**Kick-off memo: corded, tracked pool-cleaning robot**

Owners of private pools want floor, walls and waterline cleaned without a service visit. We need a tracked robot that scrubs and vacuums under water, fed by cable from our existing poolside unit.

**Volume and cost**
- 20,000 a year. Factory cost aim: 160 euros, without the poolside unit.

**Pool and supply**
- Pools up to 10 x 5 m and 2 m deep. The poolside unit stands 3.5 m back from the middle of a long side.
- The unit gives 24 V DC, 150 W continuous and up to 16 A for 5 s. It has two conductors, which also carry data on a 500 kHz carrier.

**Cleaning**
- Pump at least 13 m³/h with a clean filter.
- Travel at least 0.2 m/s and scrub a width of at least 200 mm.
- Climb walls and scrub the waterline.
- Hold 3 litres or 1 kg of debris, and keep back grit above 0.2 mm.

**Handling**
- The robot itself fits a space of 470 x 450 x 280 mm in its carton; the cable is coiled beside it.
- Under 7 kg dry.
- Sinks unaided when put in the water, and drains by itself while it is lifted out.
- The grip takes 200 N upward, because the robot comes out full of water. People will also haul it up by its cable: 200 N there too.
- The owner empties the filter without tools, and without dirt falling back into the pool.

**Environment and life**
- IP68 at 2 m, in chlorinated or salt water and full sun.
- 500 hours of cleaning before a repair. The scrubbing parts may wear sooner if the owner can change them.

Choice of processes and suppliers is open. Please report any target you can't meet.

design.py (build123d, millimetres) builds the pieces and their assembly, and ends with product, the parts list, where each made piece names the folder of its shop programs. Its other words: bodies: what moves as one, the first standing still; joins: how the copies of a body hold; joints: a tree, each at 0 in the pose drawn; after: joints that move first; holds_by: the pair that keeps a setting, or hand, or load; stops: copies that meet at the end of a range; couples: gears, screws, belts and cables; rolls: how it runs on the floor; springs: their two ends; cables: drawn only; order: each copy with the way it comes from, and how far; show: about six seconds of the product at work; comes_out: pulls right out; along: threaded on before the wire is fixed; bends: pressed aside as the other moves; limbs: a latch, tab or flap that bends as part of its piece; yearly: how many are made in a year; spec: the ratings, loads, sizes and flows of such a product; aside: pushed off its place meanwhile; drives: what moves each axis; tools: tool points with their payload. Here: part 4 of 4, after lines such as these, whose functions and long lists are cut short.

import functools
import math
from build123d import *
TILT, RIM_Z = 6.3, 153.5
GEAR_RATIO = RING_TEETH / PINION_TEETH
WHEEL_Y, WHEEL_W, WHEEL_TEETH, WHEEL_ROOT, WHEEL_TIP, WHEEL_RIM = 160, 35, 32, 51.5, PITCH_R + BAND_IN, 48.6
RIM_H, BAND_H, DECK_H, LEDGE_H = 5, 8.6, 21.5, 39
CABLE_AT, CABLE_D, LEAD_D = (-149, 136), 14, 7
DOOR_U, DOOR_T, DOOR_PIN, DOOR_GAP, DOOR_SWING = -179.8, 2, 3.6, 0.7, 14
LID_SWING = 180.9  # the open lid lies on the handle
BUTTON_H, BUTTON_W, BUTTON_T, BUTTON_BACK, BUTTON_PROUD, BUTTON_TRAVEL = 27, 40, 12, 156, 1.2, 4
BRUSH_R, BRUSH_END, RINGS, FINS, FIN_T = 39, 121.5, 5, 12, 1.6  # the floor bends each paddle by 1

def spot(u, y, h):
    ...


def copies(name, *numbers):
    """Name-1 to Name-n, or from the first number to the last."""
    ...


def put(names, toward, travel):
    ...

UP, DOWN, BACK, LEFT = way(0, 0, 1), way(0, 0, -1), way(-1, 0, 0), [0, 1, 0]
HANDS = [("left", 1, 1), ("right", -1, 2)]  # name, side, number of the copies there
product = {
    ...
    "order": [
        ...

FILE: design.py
        put("@top", UP, 70), put(copies("Shell screw", 6), DOWN, 25), put("@brush", [1, 0, 0], 90),
        *[step for hand, side, n in HANDS for step in (
            put([f"Drive pinion-{n}", f"Brush pinion-{n}"], [0, side, 0], 95), put([f"Wheel-{n}", f"Wheel-{n + 2}", f"Roller-{n}"], [0, side, 0], 50),
            put([f"Wheel bush-{n}", f"Wheel bush-{n + 2}"], [0, side, 0], 50), put([f"Wheel screw-{n}", f"Wheel screw-{n + 2}"], [0, side, 0], 65),
            put(f"Track-{n}", [0, side, 0], 45), put(f"{hand.capitalize()} cover-1", [0, side, 0], 65))],
        put("@filter", UP, 170), {**put("Lid-1", UP, 30), "aside": {"Button-1": [BUTTON_TRAVEL * v for v in BACK]}}, *[put(f"Hinge pin-{n}", [0, side, 0], 60) for _, side, n in HANDS],
    ],
    "show": [{"move": {"inlet flap": 45, "pump": 360}, "seconds": 0.3}, {"move": {"roll": round(WHEEL_TIP * math.radians(45 * 360 / FINS / GEAR_RATIO), 1), "pump": 2520}, "seconds": 2, "steady": True},
             {"move": {"inlet flap": 0, "drain flap": 20, "nose flap": 20, "vent door": DOOR_SWING, "button": BUTTON_TRAVEL}, "seconds": 0.4},
             {"move": {"lid": LID_SWING}, "seconds": 0.8}, {"move": {"bail": 90 + TILT}, "seconds": 0.4}, {"move": {"filter": 150}, "seconds": 0.8}, {"move": {"filter": 0}, "seconds": 0.6},
             {"move": {"bail": 0}, "seconds": 0.3}, {"move": {"lid": 0}, "seconds": 0.6}, {"move": {"drain flap": 0, "nose flap": 0, "vent door": 0, "button": 0}, "seconds": 0.3}],
    "spec": {"grams": 5750, "size": [420, 400, 248], "volts": 24, "watts": 150, "ip": 68,
             "loads": [{"on": "Handle-1", "newtons": 200, "way": [0, 0, 1], "at": spot(-165, 0, 60)},  # the robot, still full of water
                       {"on": "Cable anchor-1", "newtons": 200, "way": UP, "at": spot(*CABLE_AT, DECK_H)}]},  # and hauled up by its cable
}
